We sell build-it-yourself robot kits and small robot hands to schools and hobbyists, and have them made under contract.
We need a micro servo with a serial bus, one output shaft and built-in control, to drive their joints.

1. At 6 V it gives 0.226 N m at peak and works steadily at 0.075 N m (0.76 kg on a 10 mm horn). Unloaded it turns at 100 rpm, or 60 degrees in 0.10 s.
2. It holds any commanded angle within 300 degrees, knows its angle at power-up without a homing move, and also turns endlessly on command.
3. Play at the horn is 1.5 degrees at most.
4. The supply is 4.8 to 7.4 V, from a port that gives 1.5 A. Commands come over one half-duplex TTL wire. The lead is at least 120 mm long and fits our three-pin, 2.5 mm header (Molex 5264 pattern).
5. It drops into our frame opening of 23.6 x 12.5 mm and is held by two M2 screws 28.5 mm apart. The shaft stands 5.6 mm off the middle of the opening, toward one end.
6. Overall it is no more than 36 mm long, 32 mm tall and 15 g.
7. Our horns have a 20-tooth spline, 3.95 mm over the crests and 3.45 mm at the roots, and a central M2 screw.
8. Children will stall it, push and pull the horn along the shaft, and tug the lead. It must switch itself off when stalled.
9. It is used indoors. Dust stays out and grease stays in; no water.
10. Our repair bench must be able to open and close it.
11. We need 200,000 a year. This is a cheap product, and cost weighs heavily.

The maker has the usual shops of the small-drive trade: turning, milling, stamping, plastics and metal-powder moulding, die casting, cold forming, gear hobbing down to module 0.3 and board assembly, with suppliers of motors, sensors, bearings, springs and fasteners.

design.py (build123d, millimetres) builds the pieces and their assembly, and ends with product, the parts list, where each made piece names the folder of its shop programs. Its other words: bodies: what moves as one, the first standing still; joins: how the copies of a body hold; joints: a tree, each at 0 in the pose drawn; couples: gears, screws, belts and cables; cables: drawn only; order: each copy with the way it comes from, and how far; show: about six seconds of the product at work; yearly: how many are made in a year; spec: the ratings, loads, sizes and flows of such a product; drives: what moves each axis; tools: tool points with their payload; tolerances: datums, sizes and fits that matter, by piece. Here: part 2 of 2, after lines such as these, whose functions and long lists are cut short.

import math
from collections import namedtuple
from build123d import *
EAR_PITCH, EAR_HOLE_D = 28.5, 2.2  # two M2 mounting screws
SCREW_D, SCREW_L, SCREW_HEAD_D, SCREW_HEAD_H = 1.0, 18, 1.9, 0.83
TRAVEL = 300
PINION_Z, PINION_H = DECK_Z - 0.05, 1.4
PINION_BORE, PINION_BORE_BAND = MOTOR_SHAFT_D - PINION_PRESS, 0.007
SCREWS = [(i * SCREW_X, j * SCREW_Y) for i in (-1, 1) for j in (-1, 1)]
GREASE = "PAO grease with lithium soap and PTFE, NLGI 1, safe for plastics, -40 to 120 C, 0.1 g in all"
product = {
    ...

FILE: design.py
    "order": [
        {"put": ["Middle case-1"]},
        {"put": ["Gear pin-1"], "from": [0, 0, 1], "travel": 6},
        {"put": ["Potentiometer body-1", "Potentiometer shaft-1"], "from": [0, 0, -1], "travel": 22},
        {"put": ["Thrust clip-1"], "path": [[-2.6, 0, 0], [0, 0, 10]], "grease": GREASE},
        {"group": "motor", "steps": [{"put": ["Motor stator-1", "Motor rotor-1"]}, {"put": ["Motor pinion-1"], "from": [0, 0, 1], "travel": 4}]},
        {"put": ["@motor"], "from": [0, 0, -1], "travel": 18},
        {"put": ["Control board-1"], "from": [0, 0, -1], "travel": 5},
        # Each gear is greased on teeth, bore and end faces as it goes on
        {"put": ["First gear-1"], "from": [0, 0, 1], "travel": 10, "grease": GREASE},
        {"put": ["Second gear-1"], "from": [0, 0, 1], "travel": 10, "grease": GREASE},
        {"put": ["Third gear-1"], "from": [0, 0, 1], "travel": 10, "grease": GREASE},
        {"group": "output", "steps": [{"put": ["Output shaft-1"]}, {"put": ["Sensor coupling-1"], "from": [0, 0, -1], "travel": 4}]},
        {"put": ["@output"], "from": [0, 0, 1], "travel": 8, "grease": GREASE},
        {"group": "top", "steps": [{"put": ["Top case-1"]}, {"put": ["Output bush-1"], "from": [0, 0, -1], "travel": 12}]},
        {"put": ["@top"], "from": [0, 0, 1], "travel": 15},
        {"put": ["Bottom cover-1"], "from": [0, 0, -1], "travel": 8},
        {"put": [f"Case screw-{k + 1}" for k in range(len(SCREWS))], "from": [0, 0, -1], "travel": SCREW_L + 2},
        {"put": ["Label-1"], "from": [0, -1, 0], "travel": 5},
        {"put": ["Plug housing-1", "Plug contact-1", "Plug contact-2", "Plug contact-3"], "from": [0, 0, 1], "travel": 10},
    ],
    "show": [
        {"move": {"output": TRAVEL / 2}, "seconds": 1.2},
        {"move": {"output": -TRAVEL / 2}, "seconds": 2.2},
        {"move": {"output": -60}, "seconds": 0.8},
        {"move": {"output": 60}, "seconds": 1.0},
        {"move": {"output": 0}, "seconds": 0.8},
    ],
    # The pinion's press fit carries all of the motor's torque, so its bore is sized and gauged closely
    "tolerances": {"Motor pinion": {"features": [{"at": [PINION_BORE / 2, 0, PINION_H / 2], "size": [0, PINION_BORE_BAND], "ra": 0.8}]}},
    "spec": {
        "grams": 13.2,
        "volts": 6,
        "watts": 7.5,
        "mates": [["Output shaft-1", "M2"], ["Top case-1", f"holes {EAR_PITCH}"]],
        "loads": [{"joint": "output", "newton_metres": 0.226}],
    },
}
